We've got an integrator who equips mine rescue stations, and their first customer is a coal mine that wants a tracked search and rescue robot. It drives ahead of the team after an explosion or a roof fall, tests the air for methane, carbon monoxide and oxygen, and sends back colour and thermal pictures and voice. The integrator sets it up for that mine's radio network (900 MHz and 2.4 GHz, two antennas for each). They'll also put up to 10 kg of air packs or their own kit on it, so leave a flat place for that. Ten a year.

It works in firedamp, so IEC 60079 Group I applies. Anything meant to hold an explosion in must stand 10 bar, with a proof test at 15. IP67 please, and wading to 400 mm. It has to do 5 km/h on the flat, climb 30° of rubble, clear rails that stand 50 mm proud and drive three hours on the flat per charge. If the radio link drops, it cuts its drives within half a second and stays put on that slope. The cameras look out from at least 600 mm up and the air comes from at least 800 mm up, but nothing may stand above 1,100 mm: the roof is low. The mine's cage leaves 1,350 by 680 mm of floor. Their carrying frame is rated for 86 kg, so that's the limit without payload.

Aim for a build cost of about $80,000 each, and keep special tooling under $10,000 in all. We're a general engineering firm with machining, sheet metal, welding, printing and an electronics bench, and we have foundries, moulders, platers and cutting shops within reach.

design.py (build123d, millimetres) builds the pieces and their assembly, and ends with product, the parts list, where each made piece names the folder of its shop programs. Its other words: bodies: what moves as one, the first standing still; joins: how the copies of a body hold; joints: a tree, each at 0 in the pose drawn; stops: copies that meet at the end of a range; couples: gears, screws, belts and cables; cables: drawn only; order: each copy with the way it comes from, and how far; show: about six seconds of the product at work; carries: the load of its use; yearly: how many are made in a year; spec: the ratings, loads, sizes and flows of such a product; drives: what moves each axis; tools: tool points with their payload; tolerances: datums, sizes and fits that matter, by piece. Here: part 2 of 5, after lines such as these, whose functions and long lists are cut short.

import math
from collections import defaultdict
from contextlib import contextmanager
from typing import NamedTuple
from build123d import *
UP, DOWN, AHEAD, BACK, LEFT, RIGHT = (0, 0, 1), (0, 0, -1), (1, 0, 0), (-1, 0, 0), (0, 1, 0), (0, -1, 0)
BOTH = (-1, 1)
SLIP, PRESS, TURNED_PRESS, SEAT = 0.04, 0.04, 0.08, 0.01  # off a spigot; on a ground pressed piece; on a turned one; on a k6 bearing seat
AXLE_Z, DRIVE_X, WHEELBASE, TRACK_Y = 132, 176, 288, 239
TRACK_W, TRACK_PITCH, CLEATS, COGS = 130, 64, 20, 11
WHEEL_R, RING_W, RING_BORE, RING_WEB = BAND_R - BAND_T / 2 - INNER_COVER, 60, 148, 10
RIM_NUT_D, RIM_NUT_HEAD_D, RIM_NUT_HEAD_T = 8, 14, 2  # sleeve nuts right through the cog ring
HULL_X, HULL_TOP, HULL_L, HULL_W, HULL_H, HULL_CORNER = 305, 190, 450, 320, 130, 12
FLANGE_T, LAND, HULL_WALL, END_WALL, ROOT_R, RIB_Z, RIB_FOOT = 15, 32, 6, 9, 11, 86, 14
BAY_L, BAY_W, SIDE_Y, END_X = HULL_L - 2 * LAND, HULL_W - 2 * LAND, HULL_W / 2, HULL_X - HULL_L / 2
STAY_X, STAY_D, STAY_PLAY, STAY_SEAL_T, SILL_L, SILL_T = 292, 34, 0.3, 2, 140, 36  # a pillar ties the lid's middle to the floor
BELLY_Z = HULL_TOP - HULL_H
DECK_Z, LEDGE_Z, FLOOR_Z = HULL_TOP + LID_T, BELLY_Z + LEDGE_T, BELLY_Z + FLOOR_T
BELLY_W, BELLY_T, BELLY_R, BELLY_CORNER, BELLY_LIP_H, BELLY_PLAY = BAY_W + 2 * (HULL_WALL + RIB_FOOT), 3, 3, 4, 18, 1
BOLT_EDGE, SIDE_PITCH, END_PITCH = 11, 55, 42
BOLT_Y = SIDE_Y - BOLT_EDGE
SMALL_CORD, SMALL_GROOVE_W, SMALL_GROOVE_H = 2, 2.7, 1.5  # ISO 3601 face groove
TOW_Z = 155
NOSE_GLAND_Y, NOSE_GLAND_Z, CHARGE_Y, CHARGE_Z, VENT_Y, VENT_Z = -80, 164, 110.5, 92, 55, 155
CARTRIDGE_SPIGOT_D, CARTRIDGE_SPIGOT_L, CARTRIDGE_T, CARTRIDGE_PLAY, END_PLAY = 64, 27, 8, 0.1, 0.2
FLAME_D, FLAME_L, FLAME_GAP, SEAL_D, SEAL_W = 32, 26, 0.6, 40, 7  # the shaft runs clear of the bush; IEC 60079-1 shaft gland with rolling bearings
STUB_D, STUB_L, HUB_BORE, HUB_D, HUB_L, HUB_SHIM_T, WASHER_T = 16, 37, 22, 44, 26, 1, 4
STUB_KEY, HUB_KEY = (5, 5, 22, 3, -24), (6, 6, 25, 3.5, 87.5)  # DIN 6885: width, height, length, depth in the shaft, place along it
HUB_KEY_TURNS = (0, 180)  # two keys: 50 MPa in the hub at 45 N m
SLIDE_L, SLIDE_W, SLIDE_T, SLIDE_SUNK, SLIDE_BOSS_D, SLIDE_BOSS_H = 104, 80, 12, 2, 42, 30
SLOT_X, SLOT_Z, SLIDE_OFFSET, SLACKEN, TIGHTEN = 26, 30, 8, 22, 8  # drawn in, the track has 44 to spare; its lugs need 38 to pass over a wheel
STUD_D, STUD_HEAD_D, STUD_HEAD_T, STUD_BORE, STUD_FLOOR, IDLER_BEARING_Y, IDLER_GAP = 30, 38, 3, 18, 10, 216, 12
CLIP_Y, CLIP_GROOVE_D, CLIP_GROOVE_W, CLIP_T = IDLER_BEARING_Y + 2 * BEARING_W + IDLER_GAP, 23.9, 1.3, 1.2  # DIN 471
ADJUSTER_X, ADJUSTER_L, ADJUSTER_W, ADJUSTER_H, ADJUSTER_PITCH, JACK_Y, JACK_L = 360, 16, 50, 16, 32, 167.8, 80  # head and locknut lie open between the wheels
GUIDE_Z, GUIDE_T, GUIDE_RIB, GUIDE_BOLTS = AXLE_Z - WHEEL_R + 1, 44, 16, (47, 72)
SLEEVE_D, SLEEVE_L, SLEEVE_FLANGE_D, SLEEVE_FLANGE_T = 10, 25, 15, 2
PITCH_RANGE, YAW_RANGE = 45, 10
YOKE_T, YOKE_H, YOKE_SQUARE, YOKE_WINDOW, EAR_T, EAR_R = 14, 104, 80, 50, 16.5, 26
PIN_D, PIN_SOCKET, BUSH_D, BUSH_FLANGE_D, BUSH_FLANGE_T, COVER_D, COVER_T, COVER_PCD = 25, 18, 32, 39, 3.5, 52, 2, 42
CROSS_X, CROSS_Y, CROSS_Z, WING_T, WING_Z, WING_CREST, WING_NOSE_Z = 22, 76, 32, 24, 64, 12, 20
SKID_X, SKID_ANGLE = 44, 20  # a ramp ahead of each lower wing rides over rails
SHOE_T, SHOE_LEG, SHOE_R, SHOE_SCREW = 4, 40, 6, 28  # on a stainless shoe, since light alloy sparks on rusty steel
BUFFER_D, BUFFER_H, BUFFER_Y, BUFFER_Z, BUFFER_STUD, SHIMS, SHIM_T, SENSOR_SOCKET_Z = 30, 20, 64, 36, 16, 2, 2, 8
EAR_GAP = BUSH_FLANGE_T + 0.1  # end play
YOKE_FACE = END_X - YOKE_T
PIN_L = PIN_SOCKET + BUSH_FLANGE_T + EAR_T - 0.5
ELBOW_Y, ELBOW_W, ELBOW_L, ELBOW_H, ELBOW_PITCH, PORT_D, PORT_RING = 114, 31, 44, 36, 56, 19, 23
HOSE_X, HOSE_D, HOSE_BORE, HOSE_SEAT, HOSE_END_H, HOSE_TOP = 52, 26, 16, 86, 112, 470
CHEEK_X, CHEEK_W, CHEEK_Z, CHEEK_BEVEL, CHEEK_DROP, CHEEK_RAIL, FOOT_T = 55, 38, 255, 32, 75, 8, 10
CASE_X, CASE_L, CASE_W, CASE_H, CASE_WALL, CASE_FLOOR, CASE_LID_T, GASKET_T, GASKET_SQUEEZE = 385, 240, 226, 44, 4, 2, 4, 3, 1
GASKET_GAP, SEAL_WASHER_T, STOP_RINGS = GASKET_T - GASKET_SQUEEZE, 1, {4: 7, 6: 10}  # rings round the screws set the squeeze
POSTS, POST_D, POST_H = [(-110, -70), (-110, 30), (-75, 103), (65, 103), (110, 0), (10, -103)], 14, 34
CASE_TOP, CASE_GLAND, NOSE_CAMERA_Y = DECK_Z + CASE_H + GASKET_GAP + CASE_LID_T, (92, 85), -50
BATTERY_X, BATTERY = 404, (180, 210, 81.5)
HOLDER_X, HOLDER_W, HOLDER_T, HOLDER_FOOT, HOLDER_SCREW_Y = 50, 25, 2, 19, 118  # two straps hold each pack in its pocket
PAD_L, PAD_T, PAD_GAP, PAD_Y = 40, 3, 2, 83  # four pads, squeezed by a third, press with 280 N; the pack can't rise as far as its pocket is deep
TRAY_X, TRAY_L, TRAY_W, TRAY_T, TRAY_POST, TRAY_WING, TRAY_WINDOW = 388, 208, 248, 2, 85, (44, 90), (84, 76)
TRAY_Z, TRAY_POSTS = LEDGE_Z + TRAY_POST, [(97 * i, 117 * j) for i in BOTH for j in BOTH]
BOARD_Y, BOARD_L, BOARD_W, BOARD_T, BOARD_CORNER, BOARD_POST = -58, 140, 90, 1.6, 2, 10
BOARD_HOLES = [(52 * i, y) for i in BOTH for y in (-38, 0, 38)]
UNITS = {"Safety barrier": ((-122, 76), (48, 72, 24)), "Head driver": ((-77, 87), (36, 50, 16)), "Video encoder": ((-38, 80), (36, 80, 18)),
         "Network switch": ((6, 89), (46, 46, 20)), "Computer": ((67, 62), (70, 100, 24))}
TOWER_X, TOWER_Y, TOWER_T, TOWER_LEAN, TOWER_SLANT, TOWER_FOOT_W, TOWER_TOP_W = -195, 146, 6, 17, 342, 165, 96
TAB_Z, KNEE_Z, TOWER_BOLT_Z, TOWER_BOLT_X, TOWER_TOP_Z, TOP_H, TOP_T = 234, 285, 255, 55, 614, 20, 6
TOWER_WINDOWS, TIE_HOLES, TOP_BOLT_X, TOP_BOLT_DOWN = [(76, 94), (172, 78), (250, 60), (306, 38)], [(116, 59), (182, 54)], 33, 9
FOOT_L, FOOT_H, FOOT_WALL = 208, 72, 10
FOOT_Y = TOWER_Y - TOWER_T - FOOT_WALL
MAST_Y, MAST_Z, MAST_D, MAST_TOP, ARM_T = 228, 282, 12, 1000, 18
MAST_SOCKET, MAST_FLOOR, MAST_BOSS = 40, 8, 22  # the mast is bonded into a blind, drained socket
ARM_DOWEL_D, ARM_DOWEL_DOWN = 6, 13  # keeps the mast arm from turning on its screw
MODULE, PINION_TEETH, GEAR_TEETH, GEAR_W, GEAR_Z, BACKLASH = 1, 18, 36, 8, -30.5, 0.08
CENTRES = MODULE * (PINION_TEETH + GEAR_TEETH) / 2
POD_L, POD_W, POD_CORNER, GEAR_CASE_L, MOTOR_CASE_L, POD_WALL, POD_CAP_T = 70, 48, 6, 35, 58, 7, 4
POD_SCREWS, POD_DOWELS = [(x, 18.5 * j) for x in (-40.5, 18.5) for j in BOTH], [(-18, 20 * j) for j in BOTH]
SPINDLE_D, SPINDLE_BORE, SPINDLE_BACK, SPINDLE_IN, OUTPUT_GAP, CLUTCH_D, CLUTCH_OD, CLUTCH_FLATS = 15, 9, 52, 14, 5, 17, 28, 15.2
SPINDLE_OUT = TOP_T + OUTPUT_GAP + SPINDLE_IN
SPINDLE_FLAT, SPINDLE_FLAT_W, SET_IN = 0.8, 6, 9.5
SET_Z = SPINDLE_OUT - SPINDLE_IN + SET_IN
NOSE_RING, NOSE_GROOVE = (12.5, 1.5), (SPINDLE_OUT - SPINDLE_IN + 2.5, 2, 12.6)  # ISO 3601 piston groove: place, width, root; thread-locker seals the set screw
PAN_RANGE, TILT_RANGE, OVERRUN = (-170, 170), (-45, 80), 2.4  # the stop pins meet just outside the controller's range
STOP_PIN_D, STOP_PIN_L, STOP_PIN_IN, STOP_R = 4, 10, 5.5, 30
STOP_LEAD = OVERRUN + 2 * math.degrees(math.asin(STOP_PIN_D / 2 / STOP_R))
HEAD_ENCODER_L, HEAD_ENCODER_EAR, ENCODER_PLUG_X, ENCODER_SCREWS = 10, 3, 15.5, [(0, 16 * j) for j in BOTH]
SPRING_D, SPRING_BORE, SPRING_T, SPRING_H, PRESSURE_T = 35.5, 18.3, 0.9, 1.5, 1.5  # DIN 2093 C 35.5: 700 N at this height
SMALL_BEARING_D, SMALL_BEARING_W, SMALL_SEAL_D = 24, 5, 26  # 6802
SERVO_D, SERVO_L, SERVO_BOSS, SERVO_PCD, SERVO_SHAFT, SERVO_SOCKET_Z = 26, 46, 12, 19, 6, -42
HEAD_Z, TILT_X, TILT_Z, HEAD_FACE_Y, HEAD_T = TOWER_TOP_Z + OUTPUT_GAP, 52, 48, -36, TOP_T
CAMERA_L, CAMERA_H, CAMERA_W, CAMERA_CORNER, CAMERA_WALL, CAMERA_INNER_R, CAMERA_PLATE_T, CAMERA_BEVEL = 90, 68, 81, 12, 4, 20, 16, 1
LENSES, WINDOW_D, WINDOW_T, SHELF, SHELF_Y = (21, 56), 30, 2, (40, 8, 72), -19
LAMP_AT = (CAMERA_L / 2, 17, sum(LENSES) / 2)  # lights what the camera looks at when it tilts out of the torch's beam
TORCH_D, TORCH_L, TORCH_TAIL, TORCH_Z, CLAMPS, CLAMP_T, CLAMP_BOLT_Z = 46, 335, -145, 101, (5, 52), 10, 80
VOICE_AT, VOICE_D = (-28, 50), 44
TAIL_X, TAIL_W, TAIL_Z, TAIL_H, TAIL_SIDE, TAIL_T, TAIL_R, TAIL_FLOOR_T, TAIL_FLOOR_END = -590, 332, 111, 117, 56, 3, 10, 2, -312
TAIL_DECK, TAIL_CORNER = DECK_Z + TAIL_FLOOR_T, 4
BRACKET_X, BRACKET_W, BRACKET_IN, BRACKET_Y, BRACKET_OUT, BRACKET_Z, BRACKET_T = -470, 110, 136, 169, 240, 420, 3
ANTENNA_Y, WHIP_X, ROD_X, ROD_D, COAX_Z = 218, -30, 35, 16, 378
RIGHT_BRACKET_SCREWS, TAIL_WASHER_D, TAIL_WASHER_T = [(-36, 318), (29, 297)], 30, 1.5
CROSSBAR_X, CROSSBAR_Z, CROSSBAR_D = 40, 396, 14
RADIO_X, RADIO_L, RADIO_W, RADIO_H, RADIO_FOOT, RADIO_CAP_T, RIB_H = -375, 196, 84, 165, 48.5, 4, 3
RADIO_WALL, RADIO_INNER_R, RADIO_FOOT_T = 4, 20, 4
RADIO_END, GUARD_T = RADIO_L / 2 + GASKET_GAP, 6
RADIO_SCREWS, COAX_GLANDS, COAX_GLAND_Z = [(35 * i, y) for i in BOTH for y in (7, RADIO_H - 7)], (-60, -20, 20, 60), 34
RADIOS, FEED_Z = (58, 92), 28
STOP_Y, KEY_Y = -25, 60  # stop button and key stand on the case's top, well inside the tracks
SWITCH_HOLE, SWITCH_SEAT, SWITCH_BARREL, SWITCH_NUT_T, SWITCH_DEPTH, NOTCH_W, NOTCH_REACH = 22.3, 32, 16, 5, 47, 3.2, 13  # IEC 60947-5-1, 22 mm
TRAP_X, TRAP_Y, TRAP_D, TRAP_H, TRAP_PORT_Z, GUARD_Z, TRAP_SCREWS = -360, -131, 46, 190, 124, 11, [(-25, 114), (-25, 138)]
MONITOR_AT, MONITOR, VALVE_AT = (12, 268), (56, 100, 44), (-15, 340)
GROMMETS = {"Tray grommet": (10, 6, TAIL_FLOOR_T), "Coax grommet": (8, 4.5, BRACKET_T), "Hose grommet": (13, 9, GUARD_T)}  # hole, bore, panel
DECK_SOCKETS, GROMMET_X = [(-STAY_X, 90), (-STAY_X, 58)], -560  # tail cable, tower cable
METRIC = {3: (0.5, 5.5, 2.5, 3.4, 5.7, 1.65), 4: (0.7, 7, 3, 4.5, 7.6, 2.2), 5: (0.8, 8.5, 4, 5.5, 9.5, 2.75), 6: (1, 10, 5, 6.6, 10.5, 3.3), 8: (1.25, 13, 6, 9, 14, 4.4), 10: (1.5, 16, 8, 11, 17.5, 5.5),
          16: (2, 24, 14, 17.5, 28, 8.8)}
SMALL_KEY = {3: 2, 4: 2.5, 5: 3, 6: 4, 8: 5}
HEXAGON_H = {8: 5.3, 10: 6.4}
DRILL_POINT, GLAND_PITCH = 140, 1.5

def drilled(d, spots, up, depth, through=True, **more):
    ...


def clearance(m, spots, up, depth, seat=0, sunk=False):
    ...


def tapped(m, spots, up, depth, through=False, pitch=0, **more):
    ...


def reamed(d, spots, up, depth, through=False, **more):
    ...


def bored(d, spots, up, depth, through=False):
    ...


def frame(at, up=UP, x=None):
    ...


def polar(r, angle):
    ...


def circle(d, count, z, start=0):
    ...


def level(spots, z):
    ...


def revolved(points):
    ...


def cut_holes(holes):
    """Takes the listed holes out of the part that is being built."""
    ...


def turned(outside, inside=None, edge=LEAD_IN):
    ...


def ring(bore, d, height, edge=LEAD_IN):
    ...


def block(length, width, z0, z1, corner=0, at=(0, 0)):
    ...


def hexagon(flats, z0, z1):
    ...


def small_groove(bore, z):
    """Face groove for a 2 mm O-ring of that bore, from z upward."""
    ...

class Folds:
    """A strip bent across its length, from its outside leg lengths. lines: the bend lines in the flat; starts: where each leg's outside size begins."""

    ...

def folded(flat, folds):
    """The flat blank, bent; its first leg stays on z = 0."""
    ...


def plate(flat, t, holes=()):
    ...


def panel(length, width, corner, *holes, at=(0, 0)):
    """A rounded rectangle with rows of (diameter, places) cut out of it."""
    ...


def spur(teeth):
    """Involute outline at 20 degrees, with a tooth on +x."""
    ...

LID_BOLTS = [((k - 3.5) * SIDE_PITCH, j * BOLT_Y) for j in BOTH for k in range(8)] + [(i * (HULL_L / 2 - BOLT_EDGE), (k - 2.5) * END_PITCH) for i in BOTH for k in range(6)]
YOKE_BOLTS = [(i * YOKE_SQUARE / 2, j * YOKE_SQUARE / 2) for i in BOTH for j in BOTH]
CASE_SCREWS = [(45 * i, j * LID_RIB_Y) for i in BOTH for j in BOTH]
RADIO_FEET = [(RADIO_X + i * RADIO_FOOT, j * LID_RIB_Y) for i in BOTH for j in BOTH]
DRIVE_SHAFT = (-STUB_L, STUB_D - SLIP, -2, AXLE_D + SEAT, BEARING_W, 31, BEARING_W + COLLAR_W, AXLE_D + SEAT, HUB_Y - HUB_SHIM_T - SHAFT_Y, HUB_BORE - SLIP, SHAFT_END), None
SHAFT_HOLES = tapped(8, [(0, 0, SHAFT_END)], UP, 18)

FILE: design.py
def make_key(key, square_end=False):
    with BuildPart() as bar:
        with BuildSketch():
            SlotOverall(key[2], key[0])
            if square_end:
                Rectangle(key[2] / 2, key[0], align=(Align.MIN, Align.CENTER))
        extrude(amount=key[1])
    return bar.part


def key_seat(key, d):
    return frame((d / 2 - key[3], 0, key[4]), AHEAD, UP)


def make_drive_shaft():
    with BuildPart() as shaft:
        add(turned(*DRIVE_SHAFT))
        add(key_seat(STUB_KEY, STUB_D) * make_key(STUB_KEY), mode=Mode.SUBTRACT)
        for turn in HUB_KEY_TURNS:  # these keyways run out at the shaft's end
            add(Rot(0, 0, turn) * key_seat(HUB_KEY, HUB_BORE) * make_key(HUB_KEY, True), mode=Mode.SUBTRACT)
        cut_holes(SHAFT_HOLES)
    return shaft.part


SLIDE_HOLES = bored(STUD_HEAD_D + 1, [(0, 0, 0)], DOWN, STUD_HEAD_T) + bored(STUD_D, [(0, 0, STUD_HEAD_T)], DOWN, SLIDE_BOSS_H - STUD_HEAD_T, True)


def make_idler_slide():
    with BuildPart() as slide:
        with BuildSketch():
            with Locations((SLIDE_OFFSET, 0)):
                RectangleRounded(SLIDE_L, SLIDE_W, 5)
                with GridLocations(2 * SLOT_X, 2 * SLOT_Z, 2, 2):
                    SlotCenterToCenter(SLACKEN + TIGHTEN, 9, mode=Mode.SUBTRACT)
        extrude(amount=SLIDE_T)
        with BuildSketch():
            Circle(SLIDE_BOSS_D / 2)
        extrude(amount=SLIDE_BOSS_H)
        cut_holes(SLIDE_HOLES)
    return slide.part


ADJUSTER_HOLES = [*clearance(6, [(0, j * ADJUSTER_PITCH / 2, ADJUSTER_H) for j in BOTH], UP, ADJUSTER_H),
                  *tapped(8, [(ADJUSTER_L / 2, 0, JACK_Y - SIDE_Y)], AHEAD, ADJUSTER_L, True)]


def make_adjuster_block():
    with BuildPart() as adjuster:
        add(block(ADJUSTER_L, ADJUSTER_W, 0, ADJUSTER_H, 2))
        cut_holes(ADJUSTER_HOLES)
    return adjuster.part


GUIDE_STEP_T, GUIDE_STEP_H = TRACK_Y - TRACK_W / 2 - SIDE_Y + 2, BELLY_Z - BELLY_T - GUIDE_Z  # beside the track the guide hangs no lower than the belly
GUIDE_HOLES = drilled(SLEEVE_D + 0.2, [(0, z, GUIDE_T) for z in GUIDE_BOLTS], UP, GUIDE_T, seat=(SLEEVE_FLANGE_D + 1, GUIDE_T - SLEEVE_L + SLEEVE_FLANGE_T))


def make_track_guide():
    """A skid that backs the lower run between the wheels."""
    with BuildPart() as guide:
        with BuildSketch() as side:
            Polygon((-48, 0), (48, 0), (62, 10), (18, 36), (14, GUIDE_BOLTS[1] + 12), (-14, GUIDE_BOLTS[1] + 12), (-18, 36), (-62, 10), align=None)
            fillet(side.vertices(), 7)
        extrude(amount=GUIDE_T)
        add(block(200, 2 * GUIDE_STEP_H, -1, GUIDE_STEP_T), mode=Mode.SUBTRACT)  # room for a rail that runs lengthwise
        cut_holes(GUIDE_HOLES)
    return guide.part


# ---------------------------------------------------------------- body joint

PITCH_BUFFERS = [(-YOKE_FACE, i * BUFFER_Y, j * BUFFER_Z) for i in BOTH for j in BOTH]
YAW_BUFFERS = [(YOKE_FACE, i * BUFFER_Y, 0) for i in BOTH]
PITCH_EARS = [frame((0, s * (CROSS_Y + EAR_GAP + EAR_T), 0), (0, s, 0), UP) for s in (1, -1)]  # the sensor sits on the right, away from the front elbow
YAW_EARS = [frame((0, 0, s * (CROSS_Z + EAR_GAP + EAR_T)), (0, 0, s), AHEAD) for s in BOTH]


def spot(place, *point):
    return tuple(round(v, 3) + 0.0 for v in (place * Pos(*point)).position)


def along(place, way=UP):
    return tuple(round(v, 5) + 0.0 for v in (place * Pos(way)).position - place.position)


def yoke_holes(end, buffers, ears):
    inward = (-end, 0, 0)
    holes = [*clearance(10, [(end * END_X, y, z) for y, z in YOKE_BOLTS], (end, 0, 0), YOKE_T),
             *reamed(8 + 3 * SEAT, [(end * END_X, j * YOKE_SQUARE / 2, 0) for j in BOTH], (end, 0, 0), YOKE_T, True),
             *drilled(YOKE_WINDOW, [(end * END_X, 0, 0)], (end, 0, 0), YOKE_T),
             *tapped(8, [(x - inward[0] * YOKE_T, y, z) for x, y, z in buffers], (end, 0, 0), YOKE_T, True)]
    for ear in ears:
        holes += bored(BUSH_D, [spot(ear, 0, 0, 0)], along(ear), EAR_T, True) + tapped(3, [spot(ear, *p) for p in circle(COVER_PCD, 3, 0)], along(ear), 8)
    return holes


PITCH_YOKE_HOLES, YAW_YOKE_HOLES = yoke_holes(-1, PITCH_BUFFERS, PITCH_EARS), yoke_holes(1, YAW_BUFFERS, YAW_EARS)


def make_pitch_yoke():
    gap = CROSS_Y + EAR_GAP
    with BuildPart() as yoke:
        with BuildSketch(Plane.XZ) as side:
            Circle(EAR_R)
            Rectangle(YOKE_FACE, 2 * EAR_R, align=(Align.MAX, Align.CENTER))
            with Locations((-YOKE_FACE, 0)):
                Rectangle(YOKE_T, YOKE_H, align=(Align.MAX, Align.CENTER))
            fillet([v for v in side.vertices() if abs(v.X + YOKE_FACE) < 1 and abs(v.Y) < EAR_R + 1], ROOT_R)
        extrude(amount=gap + EAR_T, both=True)
        Box(2 * YOKE_FACE, 2 * gap, YOKE_H, mode=Mode.SUBTRACT)
        cut_holes(PITCH_YOKE_HOLES)
    return yoke.part


def make_yaw_yoke():
    gap, tip = CROSS_Z + EAR_GAP, BUFFER_Y + BUFFER_D / 2
    with BuildPart() as yoke:
        with BuildSketch():
            Circle(EAR_R)
            Rectangle(YOKE_FACE, 2 * EAR_R, align=(Align.MIN, Align.CENTER))
        extrude(amount=gap + EAR_T, both=True)
        Box(2 * YOKE_FACE, YOKE_H, 2 * gap, mode=Mode.SUBTRACT)
        with BuildSketch(Plane.YZ.offset(YOKE_FACE)) as base:
            Rectangle(2 * tip, YOKE_H)
            chamfer(base.vertices(), tip - YOKE_H / 2)
        extrude(amount=YOKE_T)
        cut_holes(YAW_YOKE_HOLES)
    return yoke.part


CROSS_HOLES = [h for s in BOTH for h in (*bored(PIN_D, [(0, s * CROSS_Y, 0)], (0, s, 0), PIN_SOCKET), *tapped(8, [(0, s * (CROSS_Y - PIN_SOCKET), 0)], (0, s, 0), 16),
                                         *bored(PIN_D, [(0, 0, s * CROSS_Z)], (0, 0, s), PIN_SOCKET))] + tapped(8, [(0, 0, CROSS_Z - PIN_SOCKET)], UP, 2 * (CROSS_Z - PIN_SOCKET), True)

BUFFER_FACE = YOKE_FACE - SHIMS * SHIM_T - BUFFER_H
WING_REACH, SKID_RISE = BUFFER_FACE / math.cos(math.radians(PITCH_RANGE)), math.tan(math.radians(SKID_ANGLE))
SHOE_X, SHOE_BEND = (WING_Z + WING_CREST * SKID_RISE - WING_REACH) / (1 + SKID_RISE), SKID_ANGLE + PITCH_RANGE  # where ramp and bevel meet
SHOE_FOLDS = Folds((SHOE_LEG, SHOE_LEG), (SHOE_BEND,), SHOE_T, SHOE_R)
SHOES = [Pos(SHOE_X, s * (CROSS_Y - WING_T / 2), -WING_REACH - SHOE_X) * Rot(0, -SKID_ANGLE, 180) * Pos(-SHOE_LEG, 0, 0) for s in BOTH]
SHOE_SEATS = [Pos(SHOE_LEG - SHOE_SCREW, 0, 0), Pos(SHOE_LEG, 0, 0) * Rot(0, -SHOE_BEND, 0) * Pos(SHOE_SCREW, 0, 0)]
SHOE_HOLES = [h for seat in SHOE_SEATS for h in clearance(5, [spot(seat, 0, 0, -0.01)], along(seat, DOWN), SHOE_T + 0.1, sunk=True)]
CROSS_SHOE_HOLES = [h for shoe in SHOES for seat in SHOE_SEATS for h in tapped(5, [spot(shoe * seat, 0, 0, SHOE_T - 0.1)], along(shoe * seat, DOWN), 14)]


def skid_shoe_flat():
    return panel(SHOE_FOLDS.length, WING_T, 2, at=(SHOE_FOLDS.length / 2, 0))


def make_skid_shoe():
    with BuildPart() as shoe:
        add(folded(skid_shoe_flat(), SHOE_FOLDS))
        cut_holes(SHOE_HOLES)
    return shoe.part


def make_cross_block():
    """The bevels of the wings meet the pitch buffers, their slanted noses the yaw buffers, all flat on."""
    cos, sin = polar(1, YAW_RANGE)
    plan = [((BUFFER_FACE - y * sin) / cos, y) for y in (CROSS_Y - WING_T, CROSS_Y)] + [(-CROSS_X, CROSS_Y)]
    upper = [(plan[0][0], WING_NOSE_Z), (WING_CREST, WING_Z), (WING_Z - WING_REACH, WING_Z), (-CROSS_X, WING_REACH - CROSS_X)]
    heel = (SHOES[0] * Pos(SHOE_LEG - SHOE_T * math.tan(math.radians(SHOE_BEND / 2)), 0, SHOE_T)).position
    skid = [(-CROSS_X, -WING_NOSE_Z), (-CROSS_X, heel.Z + heel.X + CROSS_X), (heel.X, heel.Z), (SKID_X, heel.Z + (SKID_X - heel.X) * SKID_RISE), (SKID_X, -WING_NOSE_Z)]
    wings = Plane.XZ.offset(-CROSS_Y), Plane.XZ.offset(CROSS_Y - WING_T)
    with BuildPart() as cross:
        Box(2 * CROSS_X, 2 * CROSS_X, 2 * CROSS_Z)
        Box(2 * CROSS_X, 2 * (CROSS_Y - WING_T), 2 * WING_NOSE_Z)
        with BuildSketch(*wings):
            Polygon(*upper, skid[0], (plan[0][0], -WING_NOSE_Z), align=None)
        extrude(amount=WING_T)
        with BuildSketch():
            Polygon(*plan, *[(x, -y) for x, y in plan[::-1]], align=None)
        extrude(amount=WING_Z, both=True, mode=Mode.INTERSECT)
        with BuildSketch(*wings) as seats:
            Polygon(*skid, align=None)
            fillet(seats.vertices().sort_by(Axis.Y)[0], SHOE_R + 1)
        extrude(amount=WING_T)
        cut_holes(CROSS_HOLES + CROSS_SHOE_HOLES)
    return cross.part


PIN_SEAT = PIN_L - 15
JOINT_PIN = (0, PIN_D - SLIP, PIN_L), (0, 9, PIN_SEAT, 14, PIN_L)


def make_joint_pin():
    return turned(*JOINT_PIN)


def pin_cover_flat():
    with BuildSketch() as flat:
        Circle(COVER_D / 2)
        with PolarLocations(COVER_PCD / 2, 3):
            Circle(METRIC[3][3] / 2, mode=Mode.SUBTRACT)
    return flat.sketch


def make_pin_cover():
    return plate(pin_cover_flat(), COVER_T)


ELBOW_FOOT = 8
ELBOW_HOLES = [*clearance(6, [(0, j * ELBOW_PITCH / 2, 0) for j in BOTH], DOWN, ELBOW_FOOT), *drilled(PORT_D, [(0, 0, 0)], DOWN, END_X - HOSE_X + 4, False),
               *tapped(20, [(0, ELBOW_H / 2, END_X - HOSE_X)], LEFT, 17, pitch=GLAND_PITCH)]


def make_hose_elbow():
    with BuildPart() as elbow:
        add(block(ELBOW_W, ELBOW_PITCH + 16, 0, ELBOW_FOOT, 4))
        add(block(ELBOW_W, ELBOW_H, 0, ELBOW_L))
        add(small_groove(PORT_RING, 0), mode=Mode.SUBTRACT)
        cut_holes(ELBOW_HOLES)
    return elbow.part


# ---------------------------------------------------------------- payload case

DOME_X, DOME_D, DOME_H = STAY_X - CASE_X, 32, 19  # a blind room in the floor takes the head of the pillar's screw
CASE_RIB, CASE_RIB_H, CASE_RIB_PITCH, CASE_RIB_FOOT = 4, 6, 56, 32  # three ribs part the floor into fields 52 wide
CASE_HOLES = [*tapped(6, level(POSTS, CASE_H), UP, 13), *clearance(4, level(CASE_SCREWS, 0), DOWN, CASE_FLOOR), *bored(DOME_D, [(DOME_X, 0, 0)], DOWN, DOME_H),
              *tapped(16, [(CASE_L / 2, NOSE_CAMERA_Y, CASE_H / 2 + 2)], AHEAD, CASE_WALL, True, GLAND_PITCH)]


def case_rim(dome=False, ribs=False):
    with BuildSketch() as rim:
        RectangleRounded(CASE_L, CASE_W, 10)
        with BuildSketch(mode=Mode.SUBTRACT) as room:
            Rectangle(CASE_L - 2 * CASE_WALL, CASE_W - 2 * CASE_WALL)
            with Locations(*POSTS):
                Rectangle(16, 16, mode=Mode.SUBTRACT)
            if dome:
                (x, y), r = POSTS[1], DOME_D / 2 + CASE_WALL
                Polygon((-CASE_L / 2, -r), (DOME_X + r, -r), (DOME_X + r, r if ribs else r / 2), (x + 8, y + 8), (-CASE_L / 2, y + 8), align=None, mode=Mode.SUBTRACT)
            if ribs:
                with GridLocations(0, CASE_RIB_PITCH, 1, 3):
                    Rectangle(CASE_L, CASE_RIB, mode=Mode.SUBTRACT)
                with Locations(POSTS[0], POSTS[4]):  # the two bosses that a rib runs into have a wider foot
                    Rectangle(16, CASE_RIB_FOOT, mode=Mode.SUBTRACT)
            fillet(room.vertices(), 6.5)
    return rim.sketch


def make_payload_case():
    with BuildPart() as case:
        add(block(CASE_L, CASE_W, 0, CASE_FLOOR, 10))
        extrude(case_rim(), amount=CASE_H, dir=UP)
        extrude(case_rim(dome=True), amount=DOME_H + CASE_FLOOR, dir=UP)
        extrude(case_rim(dome=True, ribs=True), amount=CASE_RIB_H + CASE_FLOOR, dir=UP)
        cut_holes(CASE_HOLES)
    return case.part


def case_gasket_flat():
    with BuildSketch() as flat:
        add(case_rim())
        with Locations(*POSTS):
            Circle(STOP_RINGS[6] / 2, mode=Mode.SUBTRACT)
    return flat.sketch


def make_case_gasket():
    return plate(case_gasket_flat(), GASKET_T)


CASE_LID_HOLES = tapped(12, level([CASE_GLAND], CASE_LID_T), UP, CASE_LID_T, True, GLAND_PITCH)


def case_lid_flat():
    return panel(CASE_L + 4, CASE_W + 4, 8, (METRIC[6][3], POSTS))


def make_case_lid():
    return plate(case_lid_flat(), CASE_LID_T, CASE_LID_HOLES)


POST_HOLES = tapped(6, [(0, 0, 0)], DOWN, 12)
CASE_POST = (0, POST_D, POST_H), None
POST_FLATS, POST_FLAT_L = 12, 8


def make_case_post():
    """A tall nut that holds the case's lid down and fences in the load."""
    with BuildPart() as post:
        add(turned(*CASE_POST))
        with Locations(*[(s * POST_FLATS, 0, POST_H) for s in BOTH]):
            Box(POST_FLATS, POST_D, 2 * POST_FLAT_L, mode=Mode.SUBTRACT)
        cut_holes(POST_HOLES)
    return post.part


# ---------------------------------------------------------------- tower

TOWER_FOLDS = Folds((KNEE_Z - TAB_Z, TOWER_SLANT), (TOWER_LEAN,), TOWER_T, 9)
LEAN_COS, LEAN_SIN = polar(1, TOWER_LEAN)


def tower_side_flat():
    knee, end, half = TOWER_FOLDS.starts[1], TOWER_FOLDS.length, TOWER_FOOT_W / 2
    with BuildSketch() as flat:
        Polygon((0, -half), (knee + 6, -half), (end, -TOWER_TOP_W / 2), (end, TOWER_TOP_W / 2), (knee + 6, half), (0, half), align=None)
        fillet(flat.vertices().group_by(Axis.X)[0], 24)
        fillet(flat.vertices().group_by(Axis.X)[-1], 3)
        for up, d in TOWER_WINDOWS:
            with Locations((knee + up, 0)):
                Circle(d / 2, mode=Mode.SUBTRACT)
        for x, y, d in [(TOWER_BOLT_Z - TAB_Z, TOWER_BOLT_X, 9), (end - TOP_BOLT_DOWN, TOP_BOLT_X, 6)]:
            with Locations((x, -y), (x, y)):
                Circle(d / 2, mode=Mode.SUBTRACT)
        with Locations(*[(knee + up, y) for up, y in TIE_HOLES]):
            Circle(4, mode=Mode.SUBTRACT)
        with Locations((TOWER_BOLT_Z - TAB_Z - ARM_DOWEL_DOWN, -TOWER_BOLT_X)):
            Circle(ARM_DOWEL_D / 2 + 0.15, mode=Mode.SUBTRACT)
    return flat.sketch


def make_tower_side():
    return folded(tower_side_flat(), TOWER_FOLDS)


def on_tower(x, s, up, inside=0):
    """A point of side s, `up` along the slant from the knee and `inside` under its outer face, about the tower's top."""
    return x, s * (TOWER_Y - up * LEAN_SIN - inside * LEAN_COS), KNEE_Z + up * LEAN_COS - inside * LEAN_SIN - TOWER_TOP_Z


TOP_SIDE_HOLES = [h for s in BOTH for h in tapped(5, [on_tower(i * TOP_BOLT_X, s, TOWER_SLANT - TOP_BOLT_DOWN, TOWER_T) for i in BOTH], (0, s * LEAN_COS, LEAN_SIN), 11.5)]
PAN_PIN, PAN_STOP, TILT_PIN = (0, -STOP_R), (0, STOP_R), (-STOP_R, 0)
TILT_STOPS = [polar(STOP_R, 180 + end + s * STOP_LEAD) for s, end in zip(BOTH, TILT_RANGE)]


def stop_holes(spots, up, through=0):
    return reamed(STOP_PIN_D - 2 * SEAT, spots, up, through or STOP_PIN_IN, bool(through))


TOP_HOLES = clearance(4, level(POD_SCREWS, 0), UP, TOP_T, sunk=True) + drilled(20, [(0, 0, 0)], UP, TOP_T) + stop_holes([(*PAN_STOP, 0)], UP)


def make_tower_top():
    def half(z):
        return TOWER_Y - TOWER_T / LEAN_COS - (TOWER_TOP_Z + z - KNEE_Z) * LEAN_SIN / LEAN_COS
    with BuildPart() as top:
        with BuildSketch(Plane.YZ):
            Polygon((-half(-TOP_H), -TOP_H), (half(-TOP_H), -TOP_H), (half(0), 0), (-half(0), 0), align=None)
            with Locations((0, -TOP_T)):  # the pan module sits in this channel
                Rectangle(POD_W + 0.4, TOP_H, align=(Align.CENTER, Align.MAX), mode=Mode.SUBTRACT)
        extrude(amount=TOWER_TOP_W / 2, both=True)
        cut_holes(TOP_HOLES + TOP_SIDE_HOLES)
    return top.part


FOOT_BOLTS = [(k - 1.5) * SIDE_PITCH for k in range(4)]
FOOT_HOLES = [*clearance(8, [(x, 0, BOLT_Y - FOOT_Y) for x in FOOT_BOLTS], RIGHT, FOOT_T),
              *tapped(8, [(i * TOWER_BOLT_X, TOWER_BOLT_Z - DECK_Z, FOOT_WALL) for i in BOTH], UP, FOOT_WALL, True)]


def make_tower_foot():
    with BuildPart() as foot:
        with BuildSketch() as wall:
            Rectangle(FOOT_L, FOOT_H, align=(Align.CENTER, Align.MIN))
            chamfer(wall.vertices().group_by(Axis.Y)[-1], 12)
            with Locations(*[(i * (FOOT_L / 2 - 16), 36) for i in BOTH]):  # lashing eyes
                SlotOverall(40, 14, rotation=90, mode=Mode.SUBTRACT)
            with Locations((0, 27)):
                SlotOverall(140, 20, mode=Mode.SUBTRACT)
        extrude(amount=FOOT_WALL)
        add(block(FOOT_L, FOOT_T, 0, SIDE_Y - FOOT_Y, at=(0, FOOT_T / 2)))
        cut_holes(FOOT_HOLES)
    return foot.part


ARM_Z, ARM_OUT = MAST_Z - MAST_FLOOR - TOWER_BOLT_Z, MAST_Y - TOWER_Y
ARM_TOP = ARM_Z + MAST_FLOOR + MAST_SOCKET
MAST_ARM_HOLES = [*clearance(8, [(ARM_T, 0, 0)], AHEAD, ARM_T, seat=5), *reamed(ARM_DOWEL_D - 2 * SEAT, [(ARM_T, -ARM_DOWEL_DOWN, 0)], AHEAD, ARM_T, True),
                  *drilled(MAST_D + 0.2, [(ARM_OUT, ARM_TOP, 0)], LEFT, MAST_SOCKET, False), *drilled(6, [(ARM_OUT, ARM_Z + MAST_FLOOR, 0)], LEFT, MAST_FLOOR)]


def make_mast_arm():
    near, far = ARM_OUT - MAST_BOSS / 2, ARM_OUT + MAST_BOSS / 2
    with BuildPart() as arm:
        with BuildSketch() as side:
            Polygon((0, -20), (ARM_T, -20), (ARM_T, ARM_Z), (far, ARM_Z), (far, ARM_TOP), (near, ARM_TOP), (near, ARM_Z + ARM_T), (0, ARM_Z + ARM_T), align=None)
            fillet([side.vertices().sort_by_distance(p)[0] for p in ((ARM_T, ARM_Z), (near, ARM_Z + ARM_T))], 7)
        extrude(amount=MAST_BOSS / 2, both=True)
        cut_holes(MAST_ARM_HOLES)
    return arm.part


# ---------------------------------------------------------------- pan and tilt module
# The cases of the modules and the camera box close metal to metal, on anaerobic flange sealant

POD_AT = ((POD_W - POD_L) / 2, 0)
SERVO_SCREWS = [(-CENTRES, j * SERVO_PCD / 2) for j in BOTH]
GEAR_ROOM = -SEAL_W - 1 - SMALL_BEARING_W
GEAR_CASE_HOLES = [*bored(SMALL_SEAL_D, [(0, 0, 0)], UP, SEAL_W), *bored(SMALL_BEARING_D - 2 * SEAT, [(0, 0, GEAR_ROOM)], DOWN, SMALL_BEARING_W),
                   *drilled(22, [(0, 0, -SEAL_W - 1)], DOWN, 1), *tapped(4, level(POD_SCREWS, 0), UP, 12), *tapped(4, level(POD_SCREWS, -GEAR_CASE_L), DOWN, 10),
                   *reamed(3 + 3 * SEAT, level(POD_DOWELS, -GEAR_CASE_L), DOWN, 6)]
MOTOR_CASE_HOLES = [*bored(SMALL_BEARING_D, [(0, 0, 0)], UP, SMALL_BEARING_W + END_PLAY), *drilled(22, [(0, 0, -SMALL_BEARING_W)], UP, POD_WALL - SMALL_BEARING_W),
                    *reamed(SERVO_BOSS, [(-CENTRES, 0, 0)], UP, POD_WALL, True), *clearance(3, level(SERVO_SCREWS, 0), UP, POD_WALL),
                    *tapped(3, level(ENCODER_SCREWS, 0), UP, POD_WALL, True), *reamed(3 - 2 * SEAT, level(POD_DOWELS, 0), UP, 5),
                    *clearance(4, level(POD_SCREWS, 0), UP, MOTOR_CASE_L / 2), *clearance(4, level(POD_SCREWS, -MOTOR_CASE_L), DOWN, MOTOR_CASE_L / 2)]


def pod_case(length, wall, holes):
    with BuildPart() as case:
        add(block(POD_L, POD_W, -length, 0, POD_CORNER, POD_AT))
        with BuildSketch(Plane.XY.offset(-length)):
            Circle(20.5)
            with Locations((-CENTRES, 0)):
                Circle(15)
        extrude(amount=length - wall, mode=Mode.SUBTRACT)
        cut_holes(holes)
    return case.part


def make_gear_case():
    return pod_case(GEAR_CASE_L, -GEAR_ROOM, GEAR_CASE_HOLES)


def make_motor_case():
    return pod_case(MOTOR_CASE_L, POD_WALL, MOTOR_CASE_HOLES)


POD_CAP_HOLES = tapped(16, [(0, 0, POD_CAP_T)], UP, POD_CAP_T, True, GLAND_PITCH)


def module_cap_flat():
    return panel(POD_L, POD_W, POD_CORNER, (METRIC[4][3], POD_SCREWS), at=POD_AT)


def make_module_cap():
    return plate(module_cap_flat(), POD_CAP_T, POD_CAP_HOLES)


SPINDLE = ((-SPINDLE_BACK, SPINDLE_D - SLIP, -GEAR_CASE_L - SMALL_BEARING_W, SPINDLE_D + SEAT, -GEAR_CASE_L, CLUTCH_D, 1 - GEAR_CASE_L, CLUTCH_OD, GEAR_Z - 1,
            CLUTCH_D, GEAR_ROOM, SPINDLE_D + SEAT, 1, SPINDLE_D - SLIP, SPINDLE_OUT), (-SPINDLE_BACK, SPINDLE_BORE, SPINDLE_OUT))
CLUTCH_THREAD = (GEAR_ROOM, GEAR_Z + GEAR_W + 1 + PRESSURE_T)  # M17 x 1
CLUTCH_FLAT_Z = GEAR_Z + GEAR_W + 0.2
PINION_HUB_D, PINION_HUB_L = 14, 7
HEAD_GEAR = (0, MODULE * (GEAR_TEETH + 2), GEAR_W), (0, CLUTCH_D + 0.1, GEAR_W)
HEAD_PINION = (0, MODULE * (PINION_TEETH + 2), GEAR_W, PINION_HUB_D, GEAR_W + PINION_HUB_L), (0, SERVO_SHAFT, GEAR_W + PINION_HUB_L)
PINION_HOLES = tapped(3, [(PINION_HUB_D / 2, 0, GEAR_W + PINION_HUB_L / 2)], AHEAD, 5, True)

def make_spindle():
    with BuildPart() as spindle:
        add(turned(*SPINDLE))
        with Locations((SPINDLE_D - SPINDLE_FLAT, 0, SET_Z)):  # flat for the set screw
            Box(SPINDLE_D, SPINDLE_D, SPINDLE_FLAT_W, mode=Mode.SUBTRACT)
        for s in BOTH:  # two flats across the thread drive the pressure washer
            add(block(CLUTCH_D, CLUTCH_D, CLUTCH_FLAT_Z, GEAR_ROOM, at=(s * (CLUTCH_FLATS + CLUTCH_D) / 2, 0)), mode=Mode.SUBTRACT)
        z, width, root = NOSE_GROOVE
        add(Pos(0, 0, z) * ring(root, CLUTCH_D, width, 0), mode=Mode.SUBTRACT)
    return spindle.part


def pressure_washer_flat():
    with BuildSketch() as flat:
        Circle(SPRING_D / 2 + 0.5)
        with BuildSketch(mode=Mode.SUBTRACT):
            Circle(CLUTCH_D / 2 + 0.2)
            Rectangle(CLUTCH_FLATS + 0.2, SPRING_D, mode=Mode.INTERSECT)
    return flat.sketch


def make_pressure_washer():
    return plate(pressure_washer_flat(), PRESSURE_T)


def make_head_gear():
    with BuildPart() as gear:
        extrude(spur(GEAR_TEETH), amount=GEAR_W, dir=UP)
        add(turned((0, 50, GEAR_W), HEAD_GEAR[1], 0.3), mode=Mode.INTERSECT)
    return gear.part


def make_head_pinion():
    with BuildPart() as pinion:
        extrude(spur(PINION_TEETH), amount=GEAR_W + PINION_HUB_L, dir=UP)
        add(turned((0, 30, *HEAD_PINION[0][2:]), HEAD_PINION[1], 0.3), mode=Mode.INTERSECT)
        cut_holes(PINION_HOLES)
    return pinion.part


# ---------------------------------------------------------------- head

HEAD_BOSS, HEAD_BOSS_H = 20, 22
HEAD_NECK_X, HEAD_NECK_H, HEAD_GLAND = 4, 40, (-8, HEAD_BOSS, 28)  # the spindle's bore ends under a closed neck; its cores leave by a gland
VOICE_SCREWS = [(VOICE_AT[0], VOICE_AT[1] + 14 * j) for j in BOTH]
TILT_SCREWS = [(TILT_X + x, TILT_Z + z) for x, z in POD_SCREWS]
HEAD_WAY_X = -3
HEAD_HOLES = [*bored(SPINDLE_D, [(0, 0, 0)], DOWN, SPINDLE_IN), *drilled(8, [(HEAD_WAY_X, 0, SPINDLE_IN)], DOWN, HEAD_GLAND[2] - SPINDLE_IN, False),
              *tapped(16, [HEAD_GLAND], LEFT, HEAD_BOSS + 2, pitch=GLAND_PITCH),
              *tapped(5, [(0, HEAD_BOSS, SET_IN)], LEFT, HEAD_BOSS - 6, True), *drilled(20, [(TILT_X, HEAD_FACE_Y, TILT_Z)], RIGHT, HEAD_T),
              *stop_holes([(*PAN_PIN, 0)], DOWN), *stop_holes([(TILT_X + x, HEAD_FACE_Y, TILT_Z + z) for x, z in TILT_STOPS], RIGHT, HEAD_T),
              *clearance(4, [(x, HEAD_FACE_Y, z) for x, z in TILT_SCREWS + [(x, CLAMP_BOLT_Z) for x in CLAMPS]], RIGHT, HEAD_T, sunk=True),
              *clearance(3, [(x, HEAD_FACE_Y, z) for x, z in VOICE_SCREWS], RIGHT, HEAD_T)]


def make_head_bracket():
    with BuildPart() as bracket:
        with BuildSketch(Plane.XZ.offset(-HEAD_FACE_Y)) as side:
            Polygon((-28, 0), (78, 0), (78, 88), (-8, 88), (-52, 69), (-52, 27), align=None)
            fillet(side.vertices(), 6)
        extrude(amount=-HEAD_T)
        with BuildSketch(Plane.XZ.offset(-HEAD_FACE_Y)) as boss:
            Polygon((-HEAD_BOSS, 0), (HEAD_BOSS, 0), (HEAD_BOSS, HEAD_BOSS_H), (HEAD_NECK_X, HEAD_BOSS_H), (HEAD_NECK_X, HEAD_NECK_H), (-HEAD_BOSS, HEAD_NECK_H), align=None)
            fillet(boss.vertices().sort_by_distance((HEAD_NECK_X, HEAD_BOSS_H))[0], ROOT_R)
        extrude(amount=HEAD_FACE_Y - HEAD_BOSS)
        cut_holes(HEAD_HOLES)
    return bracket.part


CLAMP_FOOT, CLAMP_LUG_X, CLAMP_LUG, CLAMP_SLIT = HEAD_FACE_Y + HEAD_T, 31, 9, 3.2
TORCH_CLAMP_HOLES = [*tapped(4, [(CLAMP_FOOT, CLAMP_BOLT_Z - TORCH_Z, 0)], BACK, 11.5), *clearance(4, [(CLAMP_LUG_X, CLAMP_LUG, 0)], LEFT, CLAMP_LUG - CLAMP_SLIT / 2),
                     *tapped(4, [(CLAMP_LUG_X, -CLAMP_SLIT / 2, 0)], LEFT, CLAMP_LUG - CLAMP_SLIT / 2, True)]


def make_torch_clamp():
    with BuildPart() as clamp:
        with BuildSketch() as side:
            Circle(TORCH_D / 2 + 4)
            Polygon((CLAMP_FOOT, -28), (0, -28), (0, -13), (CLAMP_FOOT, -13), align=None)
            Polygon((0, -28), (12, -28), (26, -CLAMP_LUG), (0, -CLAMP_LUG), align=None)
            Rectangle(CLAMP_LUG_X + 5, 2 * CLAMP_LUG, align=(Align.MIN, Align.CENTER))
            fillet([side.vertices().sort_by_distance(p)[0] for p in ((-23, -13), (25, CLAMP_LUG), (26, -CLAMP_LUG))], 2)
            Circle(TORCH_D / 2, mode=Mode.SUBTRACT)
            Rectangle(TORCH_D, CLAMP_SLIT, align=(Align.MIN, Align.CENTER), mode=Mode.SUBTRACT)
        extrude(amount=CLAMP_T / 2, both=True)
        cut_holes(TORCH_CLAMP_HOLES)
    return clamp.part


CAMERA_SCREWS, SHELF_SCREWS, SHELF_SEAT = [(38 * i, 27 * j) for i in BOTH for j in BOTH], [(14 * i, SHELF_Y) for i in BOTH], 10
SHELF_SEATS = [(7 * i, SHELF_Y - SHELF[1] / 2, z) for z in LENSES for i in BOTH]
CAMERA_PLATE_HOLES = [*bored(SPINDLE_D, [(0, 0, -CAMERA_PLATE_T)], DOWN, SPINDLE_IN), *drilled(SPINDLE_BORE, [(0, 0, SPINDLE_IN - CAMERA_PLATE_T)], DOWN, 4),
                      *clearance(3, level(CAMERA_SCREWS, -CAMERA_PLATE_T), DOWN, CAMERA_PLATE_T, seat=6),
                      *clearance(4, level(SHELF_SCREWS, -CAMERA_PLATE_T), DOWN, CAMERA_PLATE_T + 2, seat=SHELF_SEAT), *stop_holes([(*TILT_PIN, -CAMERA_PLATE_T)], DOWN),
                      *tapped(5, [(0, CAMERA_H / 2, SET_IN - CAMERA_PLATE_T)], LEFT, CAMERA_H / 2 - 6, True, seat=(6, 14))]
CAMERA_GLAND_Z = 36
CAMERA_CASE_HOLES = [*tapped(3, level(CAMERA_SCREWS, 0), DOWN, 8), *bored(WINDOW_D + 0.4, [(CAMERA_L / 2, 0, z) for z in LENSES], AHEAD, WINDOW_T),
                     *drilled(20, [(CAMERA_L / 2 - WINDOW_T, 0, z) for z in LENSES], AHEAD, CAMERA_WALL - WINDOW_T),
                     *tapped(16, [(-CAMERA_L / 2, 0, CAMERA_GLAND_Z)], BACK, CAMERA_WALL, True, GLAND_PITCH), *tapped(8, [LAMP_AT], AHEAD, 2 * CAMERA_WALL, True, 1)]
SHELF_HOLES = tapped(4, level(SHELF_SCREWS, 2), DOWN, 9) + clearance(3, SHELF_SEATS, RIGHT, SHELF[1])


def make_camera_plate():
    with BuildPart() as side:
        add(block(CAMERA_L, CAMERA_H, -CAMERA_PLATE_T, 0, CAMERA_CORNER))
        add(block(CAMERA_L - 2 * CAMERA_WALL - 0.2, CAMERA_H - 2 * CAMERA_WALL - 0.2, 0, 2, CAMERA_INNER_R))
        cut_holes(CAMERA_PLATE_HOLES)
    return side.part


def make_camera_case():
    with BuildPart() as case:
        add(block(CAMERA_L, CAMERA_H, 0, CAMERA_W, CAMERA_CORNER))
        chamfer(case.edges().group_by(Axis.Z)[-1], CAMERA_BEVEL)
        add(block(CAMERA_L - 2 * CAMERA_WALL, CAMERA_H - 2 * CAMERA_WALL, 0, CAMERA_W - CAMERA_WALL, CAMERA_INNER_R), mode=Mode.SUBTRACT)
        cut_holes(CAMERA_CASE_HOLES)
    return case.part


def make_camera_shelf():
    with BuildPart() as shelf:
        add(block(*SHELF[:2], 2, 2 + SHELF[2], at=(0, SHELF_Y)))
        cut_holes(SHELF_HOLES)
    return shelf.part


# ---------------------------------------------------------------- tail

TAIL_FOLDS = Folds((TAIL_SIDE, TAIL_W, TAIL_SIDE), (90, 90), TAIL_T, TAIL_R)
BRACKET_FOLDS = Folds((BRACKET_Y - BRACKET_IN, BRACKET_Z - TAIL_DECK, BRACKET_OUT - BRACKET_Y + BRACKET_T), (90, -90), BRACKET_T, 4)
GAS_SCREWS = [(MONITOR_AT[0], MONITOR_AT[1] + z) for z in (12, 38)] + [(VALVE_AT[0], VALVE_AT[1] + 9 * j) for j in BOTH]
TRAY_SPACER = (0, 16, -TAIL_X - TAIL_T - HULL_X - HULL_L / 2), (0, 9, -TAIL_X - TAIL_T - HULL_X - HULL_L / 2)
CROSSBAR_L = 2 * (BRACKET_Y - BRACKET_T)
CROSSBAR_HOLES = tapped(6, [(0, 0, 0)], DOWN, 15) + tapped(6, [(0, 0, CROSSBAR_L)], UP, 15)


def tail_wall_flat():
    return panel(TAIL_FOLDS.length, TAIL_H, TAIL_CORNER, (9, [(TAIL_FOLDS.length / 2, TOW_Z - TAIL_Z)]), at=(TAIL_FOLDS.length / 2, TAIL_H / 2))


def make_tail_wall():
    return folded(tail_wall_flat(), TAIL_FOLDS)


def tail_floor_flat():
    length = TAIL_FLOOR_END - TAIL_X - TAIL_T
    bolts = [(-HULL_X - x - TAIL_FLOOR_END, y) for x, y in LID_BOLTS if -HULL_X - x < TAIL_FLOOR_END]
    return panel(length, TAIL_W - 2 * TAIL_T, TAIL_R, (9, bolts), (5, [(x - TAIL_FLOOR_END, y) for x, y in RADIO_FEET]),
                 (GROMMETS["Tray grommet"][0], [(GROMMET_X - TAIL_FLOOR_END, -NOSE_GLAND_Y)]), at=(-length / 2, 0))


def make_tail_floor():
    return plate(tail_floor_flat(), TAIL_FLOOR_T)


def make_tail_spacer():
    return turned(*TRAY_SPACER)


def bracket_flat(s):
    def upright(spots):
        return [(BRACKET_FOLDS.starts[1] + z - TAIL_DECK, -s * x) for x, z in spots]
    shelf = BRACKET_FOLDS.starts[2] + ANTENNA_Y - BRACKET_Y + BRACKET_T
    holes = [(9, [(BOLT_Y - BRACKET_IN, j * SIDE_PITCH / 2) for j in BOTH]), (16.3, [(shelf, -s * x) for x in (WHIP_X, ROD_X)]),
             (6.6, upright([(CROSSBAR_X, CROSSBAR_Z)])), (GROMMETS["Coax grommet"][0], upright([(WHIP_X, COAX_Z), (ROD_X, COAX_Z)]))]
    holes.append((4.5, upright(GAS_SCREWS if s > 0 else RIGHT_BRACKET_SCREWS)))
    return panel(BRACKET_FOLDS.length, BRACKET_W, 10, *holes, at=(BRACKET_FOLDS.length / 2, 0))


def make_left_bracket():
    return folded(bracket_flat(1), BRACKET_FOLDS)


def make_right_bracket():
    return folded(bracket_flat(-1), BRACKET_FOLDS)


def guard_plate_flat():
    with BuildSketch() as flat:
        Polygon((0, 0), (96, 0), (58, 184), (112, 192), (112, 200), (0, 200), align=None)
        fillet(flat.vertices(), 2)
        with Locations((TRAP_Y + BRACKET_Y, TRAP_PORT_Z - GUARD_Z)):  # the sample hose passes here
            Circle(GROMMETS["Hose grommet"][0] / 2, mode=Mode.SUBTRACT)
    return flat.sketch


def make_guard_plate():
    return plate(guard_plate_flat(), GUARD_T)


def make_crossbar():
    with BuildPart() as bar:
        Cylinder(CROSSBAR_D / 2, CROSSBAR_L, align=(Align.CENTER, Align.CENTER, Align.MIN))
        cut_holes(CROSSBAR_HOLES)
    return bar.part


def radio_section():
    """Ribbed outline of the case, as points."""
    w, h = RADIO_W / 2, RADIO_H
    side = [(RADIO_FOOT + 6, 0), (RADIO_FOOT + 6, RADIO_FOOT_T), (w, RADIO_FOOT_T)]
    for y in range(96, h - 4, 12):
        side += [(w, y), (w + RIB_H, y), (w + RIB_H, y + 4), (w, y + 4)]
    side += [(w, h)]
    for x in range(34, 0, -14):
        side += [(x + 2, h), (x + 2, h + RIB_H), (x - 2, h + RIB_H), (x - 2, h)]
    return side + [(-x, y) for x, y in side[::-1]]


KEY_NOTCH = drilled(NOTCH_W, [(NOTCH_W / 2 - NOTCH_REACH, RADIO_H, -KEY_Y)], LEFT, RADIO_WALL)  # keeps the key switch from turning
SWITCH_HOLES = drilled(SWITCH_HOLE, [(0, RADIO_H + RIB_H, -y) for y in (STOP_Y, KEY_Y)], LEFT, RIB_H + RADIO_WALL, seat=(SWITCH_SEAT, RIB_H))
RADIO_CASE_HOLES = [*tapped(4, level(RADIO_SCREWS, RADIO_L / 2), UP, 10), *tapped(4, level(RADIO_SCREWS, -RADIO_L / 2), DOWN, 10),
                    *clearance(4, [(x - RADIO_X, 0, y) for x, y in RADIO_FEET], RIGHT, RADIO_FOOT_T),
                    *tapped(12, [(-RADIO_W / 2, COAX_GLAND_Z, y) for y in COAX_GLANDS], BACK, RADIO_WALL, True, GLAND_PITCH)]


def make_radio_case():
    with BuildPart() as case:
        with BuildSketch():
            Polygon(*radio_section(), align=None)
            with Locations((0, RADIO_H / 2)):
                RectangleRounded(RADIO_W - 2 * RADIO_WALL, RADIO_H - 2 * RADIO_WALL, RADIO_INNER_R, mode=Mode.SUBTRACT)
        extrude(amount=RADIO_L / 2, both=True)
        cut_holes(RADIO_CASE_HOLES + SWITCH_HOLES + KEY_NOTCH)
    return case.part


RADIO_SEATS = [(22 * i, y) for y in RADIOS for i in BOTH]
RADIO_CAP_HOLES = tapped(4, level(TRAP_SCREWS, RADIO_CAP_T), UP, RADIO_CAP_T, True)
SWITCH_CAP_HOLES = tapped(16, [(0, FEED_Z, RADIO_CAP_T)], UP, RADIO_CAP_T, True, GLAND_PITCH)


def radio_gasket_flat():
    with BuildSketch() as flat:
        add(panel(RADIO_W, RADIO_H, 2, (STOP_RINGS[4], RADIO_SCREWS), at=(0, RADIO_H / 2)))
        with Locations((0, RADIO_H / 2)):
            RectangleRounded(RADIO_W - 12, RADIO_H - 12, 18, mode=Mode.SUBTRACT)
    return flat.sketch


def make_radio_gasket():
    return plate(radio_gasket_flat(), GASKET_T)


def radio_cap_flat():
    return panel(RADIO_W, RADIO_H, 2, (4.5, RADIO_SCREWS + RADIO_SEATS), at=(0, RADIO_H / 2))


def make_radio_cap():
    return plate(radio_cap_flat(), RADIO_CAP_T, RADIO_CAP_HOLES)


def switch_cap_flat():
    return panel(RADIO_W, RADIO_H, 2, (4.5, RADIO_SCREWS), at=(0, RADIO_H / 2))


def make_switch_cap():
    return plate(switch_cap_flat(), RADIO_CAP_T, SWITCH_CAP_HOLES)


# ---------------------------------------------------------------- electronics

def unit_screws(name):
    (x, y), size = UNITS[name]
    return [(x + i * (size[0] / 2 - 8), y) for i in BOTH]


def board_tray_flat():
    small = [(x, y + BOARD_Y) for x, y in BOARD_HOLES] + [p for name in UNITS for p in unit_screws(name)]
    with BuildSketch() as flat:
        Rectangle(TRAY_L, TRAY_W)
        with Locations((-TRAY_L / 2, TRAY_W / 2)):  # a wing over the contactor carries the barrier
            Rectangle(*TRAY_WING, align=(Align.MAX, Align.MAX))
        with Locations((STAY_X - TRAY_X, 0)):  # a notch for the pillar
            Rectangle(STAY_D + 4, STAY_D + 4, mode=Mode.SUBTRACT)
        with Locations((0, BOARD_Y)):
            Rectangle(*TRAY_WINDOW, mode=Mode.SUBTRACT)
        fillet(flat.vertices(), 7)
        for d, spots in ((METRIC[4][3], TRAY_POSTS), (METRIC[3][3], small)):
            with Locations(*spots):
                Circle(d / 2, mode=Mode.SUBTRACT)
    return flat.sketch


def make_board_tray():
    return plate(board_tray_flat(), TRAY_T)


HOLDER_Y, HOLDER_TOP = BATTERY[1] / 2 + 0.5, FLOOR_Z + BATTERY[2] + PAD_GAP
HOLDER_H, HOLDER_END = HOLDER_TOP + HOLDER_T - LEDGE_Z, HOLDER_Y + HOLDER_FOOT
HOLDER_FOLDS = Folds((HOLDER_FOOT, HOLDER_H, 2 * (HOLDER_Y + HOLDER_T), HOLDER_H, HOLDER_FOOT), (90, -90, -90, 90), HOLDER_T, 2)


def battery_strap_flat():
    length, edge = HOLDER_FOLDS.length, HOLDER_END - HOLDER_SCREW_Y
    return panel(length, HOLDER_W, 3, (METRIC[4][3], [(edge, 0), (length - edge, 0)]), at=(length / 2, 0))


def make_battery_strap():
    return folded(battery_strap_flat(), HOLDER_FOLDS)


def battery_pad_flat():
    return panel(HOLDER_W, PAD_L, 3)


def make_battery_pad():
    return plate(battery_pad_flat(), PAD_T)


def make_power_board():
    return plate(panel(BOARD_L, BOARD_W, BOARD_CORNER, (3.2, BOARD_HOLES)), BOARD_T)


# ---------------------------------------------------------------- bought parts

def make_screw(kind, m, length):
    _, cap, key, _, button, crown = METRIC[m]
    tip = min(0.6, 0.12 * m)
    head = {"Cap": [(m / 2, 0), (cap / 2, 0), (cap / 2, 0.9 * m), (0.45 * cap, m), (0, m)],
            "Button": [(m / 2, 0), (button / 2, 0), (button / 2, 0.15 * crown), (0.45 * button, 0.4 * crown), (0.35 * button, 0.75 * crown), (0.22 * button, crown), (0, crown)],
            "Countersunk": [(m / 2, -0.62 * m), (1.12 * m, 0), (0, 0)]}.get(kind, [(m / 2, 0), (0, 0)])
    top = head[-1][1]
    with BuildPart() as screw:
        add(revolved([(0, -length), (m / 2 - tip, -length), (m / 2, tip - length), *head]))
        if kind == "Hexagon":
            add(hexagon(cap, 0, HEXAGON_H[m]))
        else:
            add(hexagon({"Cap": key, "Set": m / 2}.get(kind) or SMALL_KEY[m], top - 0.5 * m, top), mode=Mode.SUBTRACT)
    return screw.part


def make_nut(m, flats, height):
    with BuildPart() as nut:
        add(hexagon(flats, 0, height))
        add(ring(m, 1.16 * flats, height, 0.6), mode=Mode.INTERSECT)
    return nut.part


def make_standoff(m, height, stud=0):
    with BuildPart() as post:
        add(hexagon(METRIC[m][1], 0, height))
        if stud:
            add(turned((-stud, m, 1), edge=0.4))
        cut_holes(tapped(m, [(0, 0, height)], UP, min(10, height), True))
    return post.part


def make_grommet(name):
    hole, bore, t = GROMMETS[name]
    return turned((-1.5, hole + 3, 0, hole, t, hole + 3, t + 1.5), (-1.5, bore, t + 1.5))


RIM_NUT_HOLES = tapped(5, [(0, 0, -RING_W)], DOWN, 16)


def make_rim_nut():
    """Its end bears on the disc, so the screw is drawn up on metal and the polyethylene is only held captive."""
    with BuildPart() as nut:
        add(turned((-RING_W, RIM_NUT_D, 0, RIM_NUT_HEAD_D, RIM_NUT_HEAD_T), edge=0.3))
        add(hexagon(4, -1, RIM_NUT_HEAD_T), mode=Mode.SUBTRACT)
        cut_holes(RIM_NUT_HOLES)
    return nut.part


def make_o_ring(bore, cord=SMALL_CORD):
    with BuildPart() as seal:
        Torus((bore + cord) / 2, cord / 2)
    return seal.part


def make_shaft_seal(d, outer):
    r, h, w = d / 2, (outer - d) / 2, SEAL_W
    case = [(0.93, 0), (1, 0.1), (1, 0.9), (0.93, 1), (0.76, 1), (0.72, 0.95), (0.72, 0.28)]
    lips = [(0.3, 0.28), (0.25, 0.42), (0.36, 0.6), (0.36, 0.88), (0.23, 0.95), (0, 0.72), (0.2, 0.28), (0, 0.1), (0, 0.04), (0.22, 0)]
    return revolved([(r + a * h, b * w) for a, b in case] + [(r + a * w, b * w) for a, b in lips])


def make_circlip():
    r = CLIP_GROOVE_D / 2
    with BuildPart() as clip:
        with BuildSketch():
            with Locations((0, 0.6)):
                Circle(r + 2.4)
            with Locations((0, -r - 1)):
                RectangleRounded(12, 6, 1)
            Circle(r, mode=Mode.SUBTRACT)
            Rectangle(4.2, 2 * r, align=(Align.CENTER, Align.MAX), mode=Mode.SUBTRACT)
            with Locations((-4.1, -r - 2), (4.1, -r - 2)):
                Circle(1, mode=Mode.SUBTRACT)
        extrude(amount=CLIP_T)
    return clip.part


GLAND_H, GLAND_THREAD, GLAND_NUT_T = 21, 9, 2.8
